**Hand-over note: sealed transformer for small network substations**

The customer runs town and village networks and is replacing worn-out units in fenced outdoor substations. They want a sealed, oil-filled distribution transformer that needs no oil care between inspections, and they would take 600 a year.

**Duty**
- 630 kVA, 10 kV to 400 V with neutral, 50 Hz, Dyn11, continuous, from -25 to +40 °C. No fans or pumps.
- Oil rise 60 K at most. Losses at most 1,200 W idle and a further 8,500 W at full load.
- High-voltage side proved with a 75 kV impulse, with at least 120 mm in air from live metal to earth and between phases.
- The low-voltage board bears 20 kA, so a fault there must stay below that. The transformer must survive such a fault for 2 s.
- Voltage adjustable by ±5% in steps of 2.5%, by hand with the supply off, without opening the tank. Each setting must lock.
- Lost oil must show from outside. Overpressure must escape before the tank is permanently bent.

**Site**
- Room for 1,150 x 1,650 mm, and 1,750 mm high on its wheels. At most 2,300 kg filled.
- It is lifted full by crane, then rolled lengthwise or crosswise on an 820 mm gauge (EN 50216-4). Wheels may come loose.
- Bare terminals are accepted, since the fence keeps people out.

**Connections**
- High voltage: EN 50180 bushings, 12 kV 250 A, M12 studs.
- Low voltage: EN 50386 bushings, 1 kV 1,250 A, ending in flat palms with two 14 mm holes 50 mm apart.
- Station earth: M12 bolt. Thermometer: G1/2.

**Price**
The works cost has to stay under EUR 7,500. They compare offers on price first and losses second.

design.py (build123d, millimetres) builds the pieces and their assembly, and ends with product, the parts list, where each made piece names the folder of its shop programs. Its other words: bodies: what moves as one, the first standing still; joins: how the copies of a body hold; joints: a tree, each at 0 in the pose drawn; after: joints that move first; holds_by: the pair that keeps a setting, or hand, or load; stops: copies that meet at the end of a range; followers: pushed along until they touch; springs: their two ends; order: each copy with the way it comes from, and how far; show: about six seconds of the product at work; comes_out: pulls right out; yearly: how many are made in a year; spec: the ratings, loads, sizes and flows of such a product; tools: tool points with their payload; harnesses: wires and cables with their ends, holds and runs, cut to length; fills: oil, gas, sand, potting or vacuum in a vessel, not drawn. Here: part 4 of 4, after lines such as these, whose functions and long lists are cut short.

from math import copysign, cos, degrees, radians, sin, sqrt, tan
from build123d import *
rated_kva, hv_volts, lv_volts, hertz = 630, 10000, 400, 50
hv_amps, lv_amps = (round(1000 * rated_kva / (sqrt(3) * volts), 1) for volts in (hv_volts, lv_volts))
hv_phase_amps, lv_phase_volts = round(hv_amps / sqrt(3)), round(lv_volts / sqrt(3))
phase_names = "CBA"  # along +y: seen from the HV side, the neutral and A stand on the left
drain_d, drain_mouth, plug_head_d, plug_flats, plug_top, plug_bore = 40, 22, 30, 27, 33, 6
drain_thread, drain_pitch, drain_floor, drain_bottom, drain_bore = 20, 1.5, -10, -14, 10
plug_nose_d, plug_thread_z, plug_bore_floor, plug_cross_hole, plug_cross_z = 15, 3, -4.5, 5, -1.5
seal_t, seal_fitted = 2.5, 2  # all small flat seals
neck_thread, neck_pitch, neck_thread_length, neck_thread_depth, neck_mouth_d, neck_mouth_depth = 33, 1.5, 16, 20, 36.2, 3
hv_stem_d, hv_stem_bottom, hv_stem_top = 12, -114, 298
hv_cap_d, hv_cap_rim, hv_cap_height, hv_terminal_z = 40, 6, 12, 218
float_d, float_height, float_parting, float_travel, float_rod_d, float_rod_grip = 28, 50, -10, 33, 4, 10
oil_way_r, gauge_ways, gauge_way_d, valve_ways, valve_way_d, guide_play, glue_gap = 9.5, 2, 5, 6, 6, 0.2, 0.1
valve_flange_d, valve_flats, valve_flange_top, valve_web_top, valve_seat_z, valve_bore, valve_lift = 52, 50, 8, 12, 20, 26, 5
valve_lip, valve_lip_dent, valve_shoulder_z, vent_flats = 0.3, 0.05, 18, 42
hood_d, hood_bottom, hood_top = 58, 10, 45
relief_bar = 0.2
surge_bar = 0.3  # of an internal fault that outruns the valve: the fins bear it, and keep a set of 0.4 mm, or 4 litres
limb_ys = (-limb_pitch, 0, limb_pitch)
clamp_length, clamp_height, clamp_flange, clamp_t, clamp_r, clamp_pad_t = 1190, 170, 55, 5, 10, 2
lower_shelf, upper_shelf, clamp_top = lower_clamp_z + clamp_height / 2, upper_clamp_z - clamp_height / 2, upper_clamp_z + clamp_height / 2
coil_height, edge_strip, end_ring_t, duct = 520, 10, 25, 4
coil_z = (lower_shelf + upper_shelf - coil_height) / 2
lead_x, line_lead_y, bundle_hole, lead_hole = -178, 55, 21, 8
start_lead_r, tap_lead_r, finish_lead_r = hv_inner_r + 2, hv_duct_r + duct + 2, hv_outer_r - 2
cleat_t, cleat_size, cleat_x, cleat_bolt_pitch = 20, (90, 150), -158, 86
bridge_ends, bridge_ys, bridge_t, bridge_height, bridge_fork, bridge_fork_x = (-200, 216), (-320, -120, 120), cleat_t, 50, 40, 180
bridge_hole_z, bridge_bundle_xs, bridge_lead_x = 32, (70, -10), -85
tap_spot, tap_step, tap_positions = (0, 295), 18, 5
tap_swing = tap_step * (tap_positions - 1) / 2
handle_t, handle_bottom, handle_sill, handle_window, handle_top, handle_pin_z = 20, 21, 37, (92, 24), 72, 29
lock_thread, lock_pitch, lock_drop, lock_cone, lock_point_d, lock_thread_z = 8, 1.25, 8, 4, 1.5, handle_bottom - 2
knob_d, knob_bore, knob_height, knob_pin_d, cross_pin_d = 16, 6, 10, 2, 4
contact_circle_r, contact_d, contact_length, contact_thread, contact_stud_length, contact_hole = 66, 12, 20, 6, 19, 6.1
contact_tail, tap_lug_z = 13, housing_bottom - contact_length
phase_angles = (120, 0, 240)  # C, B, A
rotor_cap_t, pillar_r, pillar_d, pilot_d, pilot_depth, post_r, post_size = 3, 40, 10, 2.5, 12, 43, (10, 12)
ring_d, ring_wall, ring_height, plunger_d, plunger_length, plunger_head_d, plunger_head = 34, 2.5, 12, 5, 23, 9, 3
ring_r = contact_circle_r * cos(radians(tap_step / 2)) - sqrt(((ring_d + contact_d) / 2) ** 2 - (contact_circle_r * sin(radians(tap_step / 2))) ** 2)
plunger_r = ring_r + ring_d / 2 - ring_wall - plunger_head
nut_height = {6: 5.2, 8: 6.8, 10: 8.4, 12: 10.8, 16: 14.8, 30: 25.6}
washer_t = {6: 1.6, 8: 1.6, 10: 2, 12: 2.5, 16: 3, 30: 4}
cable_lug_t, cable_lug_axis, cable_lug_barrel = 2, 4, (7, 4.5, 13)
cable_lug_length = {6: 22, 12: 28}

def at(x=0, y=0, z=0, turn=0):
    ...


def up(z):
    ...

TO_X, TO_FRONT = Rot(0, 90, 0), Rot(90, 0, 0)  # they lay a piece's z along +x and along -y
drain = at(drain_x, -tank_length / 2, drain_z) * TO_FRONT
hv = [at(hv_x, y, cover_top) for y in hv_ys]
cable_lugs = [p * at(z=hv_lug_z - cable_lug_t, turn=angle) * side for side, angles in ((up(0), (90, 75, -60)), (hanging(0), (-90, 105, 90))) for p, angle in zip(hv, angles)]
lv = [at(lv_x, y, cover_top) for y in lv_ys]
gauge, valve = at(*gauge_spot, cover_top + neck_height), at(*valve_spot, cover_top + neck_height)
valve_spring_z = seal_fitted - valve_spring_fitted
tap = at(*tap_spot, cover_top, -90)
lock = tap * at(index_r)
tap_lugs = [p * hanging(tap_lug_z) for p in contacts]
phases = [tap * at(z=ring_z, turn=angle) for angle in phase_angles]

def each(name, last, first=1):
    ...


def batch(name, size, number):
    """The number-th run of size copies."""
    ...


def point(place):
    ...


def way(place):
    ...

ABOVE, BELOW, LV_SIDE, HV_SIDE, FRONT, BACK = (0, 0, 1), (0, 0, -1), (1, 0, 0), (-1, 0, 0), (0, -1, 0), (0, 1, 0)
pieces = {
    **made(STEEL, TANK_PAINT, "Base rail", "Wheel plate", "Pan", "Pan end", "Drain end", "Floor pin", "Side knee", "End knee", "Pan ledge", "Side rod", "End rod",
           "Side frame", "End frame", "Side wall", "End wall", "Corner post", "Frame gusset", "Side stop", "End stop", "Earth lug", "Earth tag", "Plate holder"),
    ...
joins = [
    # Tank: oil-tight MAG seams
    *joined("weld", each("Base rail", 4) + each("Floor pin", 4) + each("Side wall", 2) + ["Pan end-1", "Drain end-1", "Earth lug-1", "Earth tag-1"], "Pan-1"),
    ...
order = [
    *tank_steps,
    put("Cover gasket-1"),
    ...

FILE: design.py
# Supply: 10 kV, three phases, 36.4 A at the HV stems. Its fuses and arresters, and the fence round the bare terminals, are the substation's.
# Delta, 21 A: winding A has its finish on stem A and its start on B, B likewise on B and C, C on C and A. All coils have one hand, which gives Dyn11.
# Six taps from the middle of each winding go to its fixed contacts, two of which its ring bridges.
# Output: 400 V, 909 A through finish bars, cross bars and flexible links; the start bars meet in the star bar and the neutral link.
# Earth: core, core strap, clamps, hangers, cover, bonding strap, tank, earth bolt.
# Each lead leaves the top of its own layer: the start the innermost, the taps the one over the duct, the finish the outermost.
LEAD, SLEEVE = "10 mm2 brown", "brown sleeve"
winding_top, cleat_z, lead_z = coil_z + coil_height - end_ring_t, upper_shelf + clamp_t + cleat_t / 2, clamp_top + bridge_hole_z


def in_cleat(k, offset=0):
    return {"by": f"Lead cleat-{k}", "at": [lead_x, limb_ys[k - 1] + offset, cleat_z], "along": ABOVE}


def in_lug(copy, lug, place, d):
    """A lead's end, crimped into this lug on an M d stud of the copy."""
    mouth = place * at(cable_lug_length[d], 0, cable_lug_axis) * TO_X
    return {"on": copy, "drawn": lug, "by": f"ring M{d}", "at": point(mouth), "out": way(mouth)}


def through_bridges(x, *numbers):
    return {f"bridge {k}": {"by": f"Lead bridge-{k}", "at": [x, bridge_ys[k - 1], lead_z], "along": BACK} for k in numbers}


def tap_harness(k, holds, trunk, fan):
    """The six tap leads of coil k: a bundle up to the fork, and from there one lead to the lug on each contact."""
    taps = {n: (tap_positions + 1) * (k - 1) + n for n in range(1, tap_positions + 2)}
    return {
        "name": f"Taps {phase_names[k - 1]}", "after": f"Tap lug-{taps[1]}",
        "ends": {"coil": {"on": f"HV winding-{k}", "by": "weld", "at": [-tap_lead_r, limb_ys[k - 1], winding_top], "out": ABOVE, "row": BACK, "pitch": 8},
                 **{f"tap{n}": in_lug(f"Fixed contact-{c}", f"Tap lug-{c}", tap_lugs[c - 1], contact_thread) for n, c in taps.items()}},
        "holds": {"cleat": in_cleat(k), **holds},
        "runs": [{"via": ["coil", 0, "cleat", *trunk, "fork"], "cover": SLEEVE, "dressed": True},
                 *[{"via": ["fork", 0, *route, f"tap{n}"], "dressed": True} for n, route in zip(taps, fan)]],
        "wires": [[f"{phase_names[k - 1]}{n + 1}", f"coil.{n}", f"tap{n}.1", LEAD, hv_phase_amps] for n in taps],
    }


def line_harness(k, side, stem, holds, route):
    """The start (side -1) or finish (side 1) of coil k, to a lug between the inner nuts of an HV stem."""
    lug, r = stem + 3 * (side > 0), start_lead_r if side < 0 else finish_lead_r
    return {
        "name": f"{'Start' if side < 0 else 'Finish'} {phase_names[k - 1]}", "after": f"Cable lug-{lug}",
        "ends": {"coil": {"on": f"HV winding-{k}", "by": "weld", "at": [-sqrt(r ** 2 - line_lead_y ** 2), limb_ys[k - 1] + side * line_lead_y, winding_top], "out": ABOVE},
                 "stem": in_lug(f"HV stem-{stem}", f"Cable lug-{lug}", cable_lugs[lug - 1], hv_stem_d)},
        "holds": {"cleat": in_cleat(k, side * line_lead_y), **holds},
        "runs": [{"via": ["coil", 0, "cleat", *route, "stem"], "cover": SLEEVE, "dressed": True}],
        "wires": [[phase_names[stem - 1], "coil.1", "stem.1", LEAD, hv_phase_amps]],
    }


def round_switch(k, steps, r, drop):
    """A place so many tap steps from the middle of phase k's contacts, and so far under their lugs' barrels."""
    return point(tap * at(turn=phase_angles[k - 1] + steps * tap_step) * at(r, 0, tap_lug_z - cable_lug_axis - drop))


def fan_from_front(k):
    """The leads spread from the fork, and turn in to their lugs."""
    return [[round_switch(k, 0.7 * (n - tap_positions / 2), 120, 5)] for n in range(tap_positions + 1)]


def fan_from_side(k):
    """The leads run round the switch one above the other, and at each lug the uppermost turns in."""
    return [[round_switch(k, passed - (tap_positions + 1) / 2, 108, 4 + 7 * (n - passed)) for passed in range(n + 1)] for n in range(tap_positions + 1)]


harnesses = [
    tap_harness(1, {**through_bridges(bridge_bundle_xs[0], 1, 2, 3), "fork": {"at": [bridge_bundle_xs[0], 205, lead_z], "along": BACK}},
                [0, [-182, -390, 1030], [-160, -390, lead_z + 4], [35, -390, lead_z], [70, -360, lead_z], "bridge 1", 0, "bridge 2", 0, "bridge 3", 0], fan_from_side(1)),
    tap_harness(2, {**through_bridges(bridge_bundle_xs[1], 3), "fork": {"at": [bridge_bundle_xs[1], 145, lead_z], "along": BACK}},
                [0, [-182, 0, 940], [-182, -45, 1030], [-160, -48, lead_z + 4], [-45, -48, lead_z], [-10, -10, lead_z], "bridge 3", 0], fan_from_front(2)),
    tap_harness(3, {"fork": {"at": [-135, 375, lead_z + 15], "along": [2, -1, 0]}}, [0, [-185, 395, 1060]], fan_from_front(3)),
    line_harness(1, 1, 1, {}, [0, [-180, -360, 1050], [-170, -345, 1085]]),
    line_harness(2, -1, 1, through_bridges(lead_x, 2), [0, [lead_x, -55, 920], [lead_x, -88, 1000], [lead_x, -88, lead_z], "bridge 2", 0]),
    line_harness(2, 1, 2, {}, [0, [-185, 60, 920], [-195, 80, 1010], [-195, 85, 1070]]),
    line_harness(3, -1, 2, through_bridges(lead_x, 3), [0, [lead_x, 325, 925], [lead_x, 170, lead_z], "bridge 3", 0, [-150, 65, 1092]]),
    line_harness(3, 1, 3, {}, [0, [-190, 440, 1060], [-195, 400, 1110]]),
    line_harness(1, -1, 3, through_bridges(bridge_lead_x, 1, 2, 3),
                 [0, [-185, -440, 1060], [-130, -410, 1105], [bridge_lead_x, -385, 1100], "bridge 1", 0, "bridge 2", 0,
                  [bridge_lead_x, -60, lead_z + 45], [bridge_lead_x, 0, lead_z + 45], "bridge 3", 0]),
]

three_turns, unlocked = 3 * 360, 7 * 360
lock_range = 360 * (handle_window[1] - knob_height) / lock_pitch
drain_range = 360 * (drain_mouth - plug_thread_z) / drain_pitch
ring_lift = ring_r - contact_circle_r + (ring_d + contact_d) / 2

product = {
    "name": "Sealed oil-filled distribution transformer 630 kVA 10/0.4 kV",
    "yearly": 600,
    "pieces": pieces,
    "bodies": {
        "tank": ["Pan-1"],
        "selector": ["Tap shaft-1", "Tap handle-1", "Handle pin-1", "Stop pin-1", "Rotor-1", "Rotor pin-1", "Rotor cap-1", *each("Cap screw", 3), *each("Contact spring", 3)],
        "lock screw": ["Lock screw-1", "Lock knob-1", "Knob pin-1"],
        **{f"moving contact {k}": [f"Contact ring-{k}", f"Plunger-{k}"] for k in (1, 2, 3)},  # each ring also rolls on its plunger's tip
        "float": ["Float-1", "Float rod-1", "Indicator-1"],
        "poppet": ["Poppet-1", "Poppet stem-1", "Poppet seal-1", "Valve washer-1", "Valve nut-1"],
        "drain plug": ["Drain plug-1", "Drain seat-1"],
    },
    "joins": joins,
    "joints": [
        {"name": "tap", "type": "hinge", "on": "tank", "moves": "selector", "at": point(tap), "axis": ABOVE, "range": [-tap_swing, tap_swing],
         "after": {"lock": unlocked}, "holds_by": ["Lock screw-1", "Dial-1"]},
        {"name": "lock", "type": "screw", "on": "selector", "moves": "lock screw", "at": point(lock * up(handle_pin_z)), "axis": ABOVE, "pitch": lock_pitch, "range": [0, lock_range]},
        *[{"name": f"contact {k}", "type": "slide", "on": "selector", "moves": f"moving contact {k}", "at": point(place * at(post_r)), "axis": way(place * TO_X), "range": [-ring_lift, 0]}
          for k, place in enumerate(phases, 1)],
        {"name": "level", "type": "slide", "on": "tank", "moves": "float", "at": point(gauge), "axis": ABOVE, "range": [-float_travel, 0], "holds_by": "load"},  # the oil holds it up
        {"name": "relief", "type": "slide", "on": "tank", "moves": "poppet", "at": point(valve * up(valve_flange_top)), "axis": ABOVE, "range": [0, valve_lift]},
        {"name": "drain", "type": "screw", "on": "tank", "moves": "drain plug", "at": point(drain * up(drain_mouth / 2)), "axis": FRONT, "pitch": drain_pitch, "range": [0, drain_range], "comes_out": True},
    ],
    "stops": [
        *[{"joint": "tap", "at": end, "between": ["Stop pin-1", "Dial-1"]} for end in (-tap_swing, tap_swing)],
        *[{"joint": "lock", "at": end, "between": ["Lock knob-1", "Tap handle-1"]} for end in (0, lock_range)],
        {"joint": "level", "at": 0, "between": ["Float-1", "Gauge body-1"]},
        {"joint": "level", "at": -float_travel, "between": ["Indicator-1", "Gauge body-1"]},
        {"joint": "relief", "at": 0, "between": ["Poppet seal-1", "Valve body-1"]},
        {"joint": "relief", "at": valve_lift, "between": ["Poppet-1", "Valve hood-1"]},
        {"joint": "drain", "at": 0, "between": ["Drain seat-1", "Drain body-1"]},
    ],
    "followers": [{"joint": f"contact {k}", "between": [f"Contact ring-{k}", *batch("Fixed contact", tap_positions + 1, k)], "toward": 1} for k in (1, 2, 3)],
    "springs": [
        {"copy": "Valve spring-1", "from": ["poppet", point(valve * up(valve_spring_z))], "to": ["tank", point(valve * up(seal_fitted))]},
        *[{"copy": f"Contact spring-{k}", "from": ["selector", point(place * at(post_r))], "to": [f"moving contact {k}", point(place * at(plunger_r))]} for k, place in enumerate(phases, 1)],
    ],
    # Filled to the neck and shut at 20 C, and topped up likewise. The pressure at the neck so runs from -0.09 bar at -25 C to +0.14 bar at full load on a hot day;
    # 12 litres more, of oil or gas, lift the valve. Should air get in at -25 C, the oil still stands over the tap changer's studs.
    "fills": [{"in": "Pan-1", "of": "mineral oil", "litres": 472}],
    "harnesses": harnesses,
    "order": order,
    "show": [
        {"move": {"lock": unlocked}, "seconds": 0.8},
        {"move": {"tap": tap_swing}, "seconds": 0.8},
        {"move": {"tap": -tap_swing}, "seconds": 1.2},
        {"move": {"tap": 0}, "seconds": 0.8},
        {"move": {"lock": 0, "relief": valve_lift}, "seconds": 0.8},
        {"move": {"relief": 0, "drain": three_turns, "level": -float_travel}, "seconds": 1},
        {"move": {"drain": 0, "level": 0}, "seconds": 0.8},
    ],
    "spec": {
        "size": [1020, 1490, 1540],
        "grams": 1860000,
        "volts": hv_volts, "amps": hv_amps, "hz": hertz, "ka": 16.5, "bil_kv": 75, "watts_lost": 8600, "cooling": "ONAN", "ip": "IP00",
        "mates": [
            ["LV porcelain-1", "bushing 1/1250"],
            ["Cover insert-1", "tank hole 1/1250", point(lv[0]), ABOVE],
            ["HV porcelain-1", "bushing 24/250"],  # one size from 12 to 36 kV
            ["Cover-1", "tank hole 24/250", point(hv[0]), ABOVE],
            ["HV terminal washer-1", "stud M12", point(hv[0] * up(hv_terminal_z + nut_height[12] + washer_t[12])), ABOVE],
            ["Earth lug-1", "lug M12"],
            ["Thermometer pocket-1", "G1/2"],
        ],
        "loads": [{"in": "Pan-1", "bar": surge_bar}, *[{"on": lug, "newtons": 5500, "way": ABOVE} for lug in each("Lifting lug", 4)], {"joint": "tap", "newton_metres": 10}],
        "flows": [
            {"of": "mineral oil", "bar": surge_bar, "in": point(drain * up(drain_bottom + 0.5)), "out": point(drain * up(plug_top - 2)), "open": {"drain": three_turns}, "shut": {"drain": 0}, "bore": 4},
            {"of": "mineral oil", "bar": relief_bar, "in": point(valve * at(oil_way_r, 0, -neck_thread_length / 2)), "out": point(valve * at(vent_flats / 2 + 2, 0, hood_bottom + 2)),
             "open": {"relief": valve_lift}, "shut": {"relief": 0}, "bore": 4},
        ],
        "swap": {"pull": ABOVE, "grip": "Lifting lug-1", "release": "cover bolts", "live": False, "tools": True},
    },
}
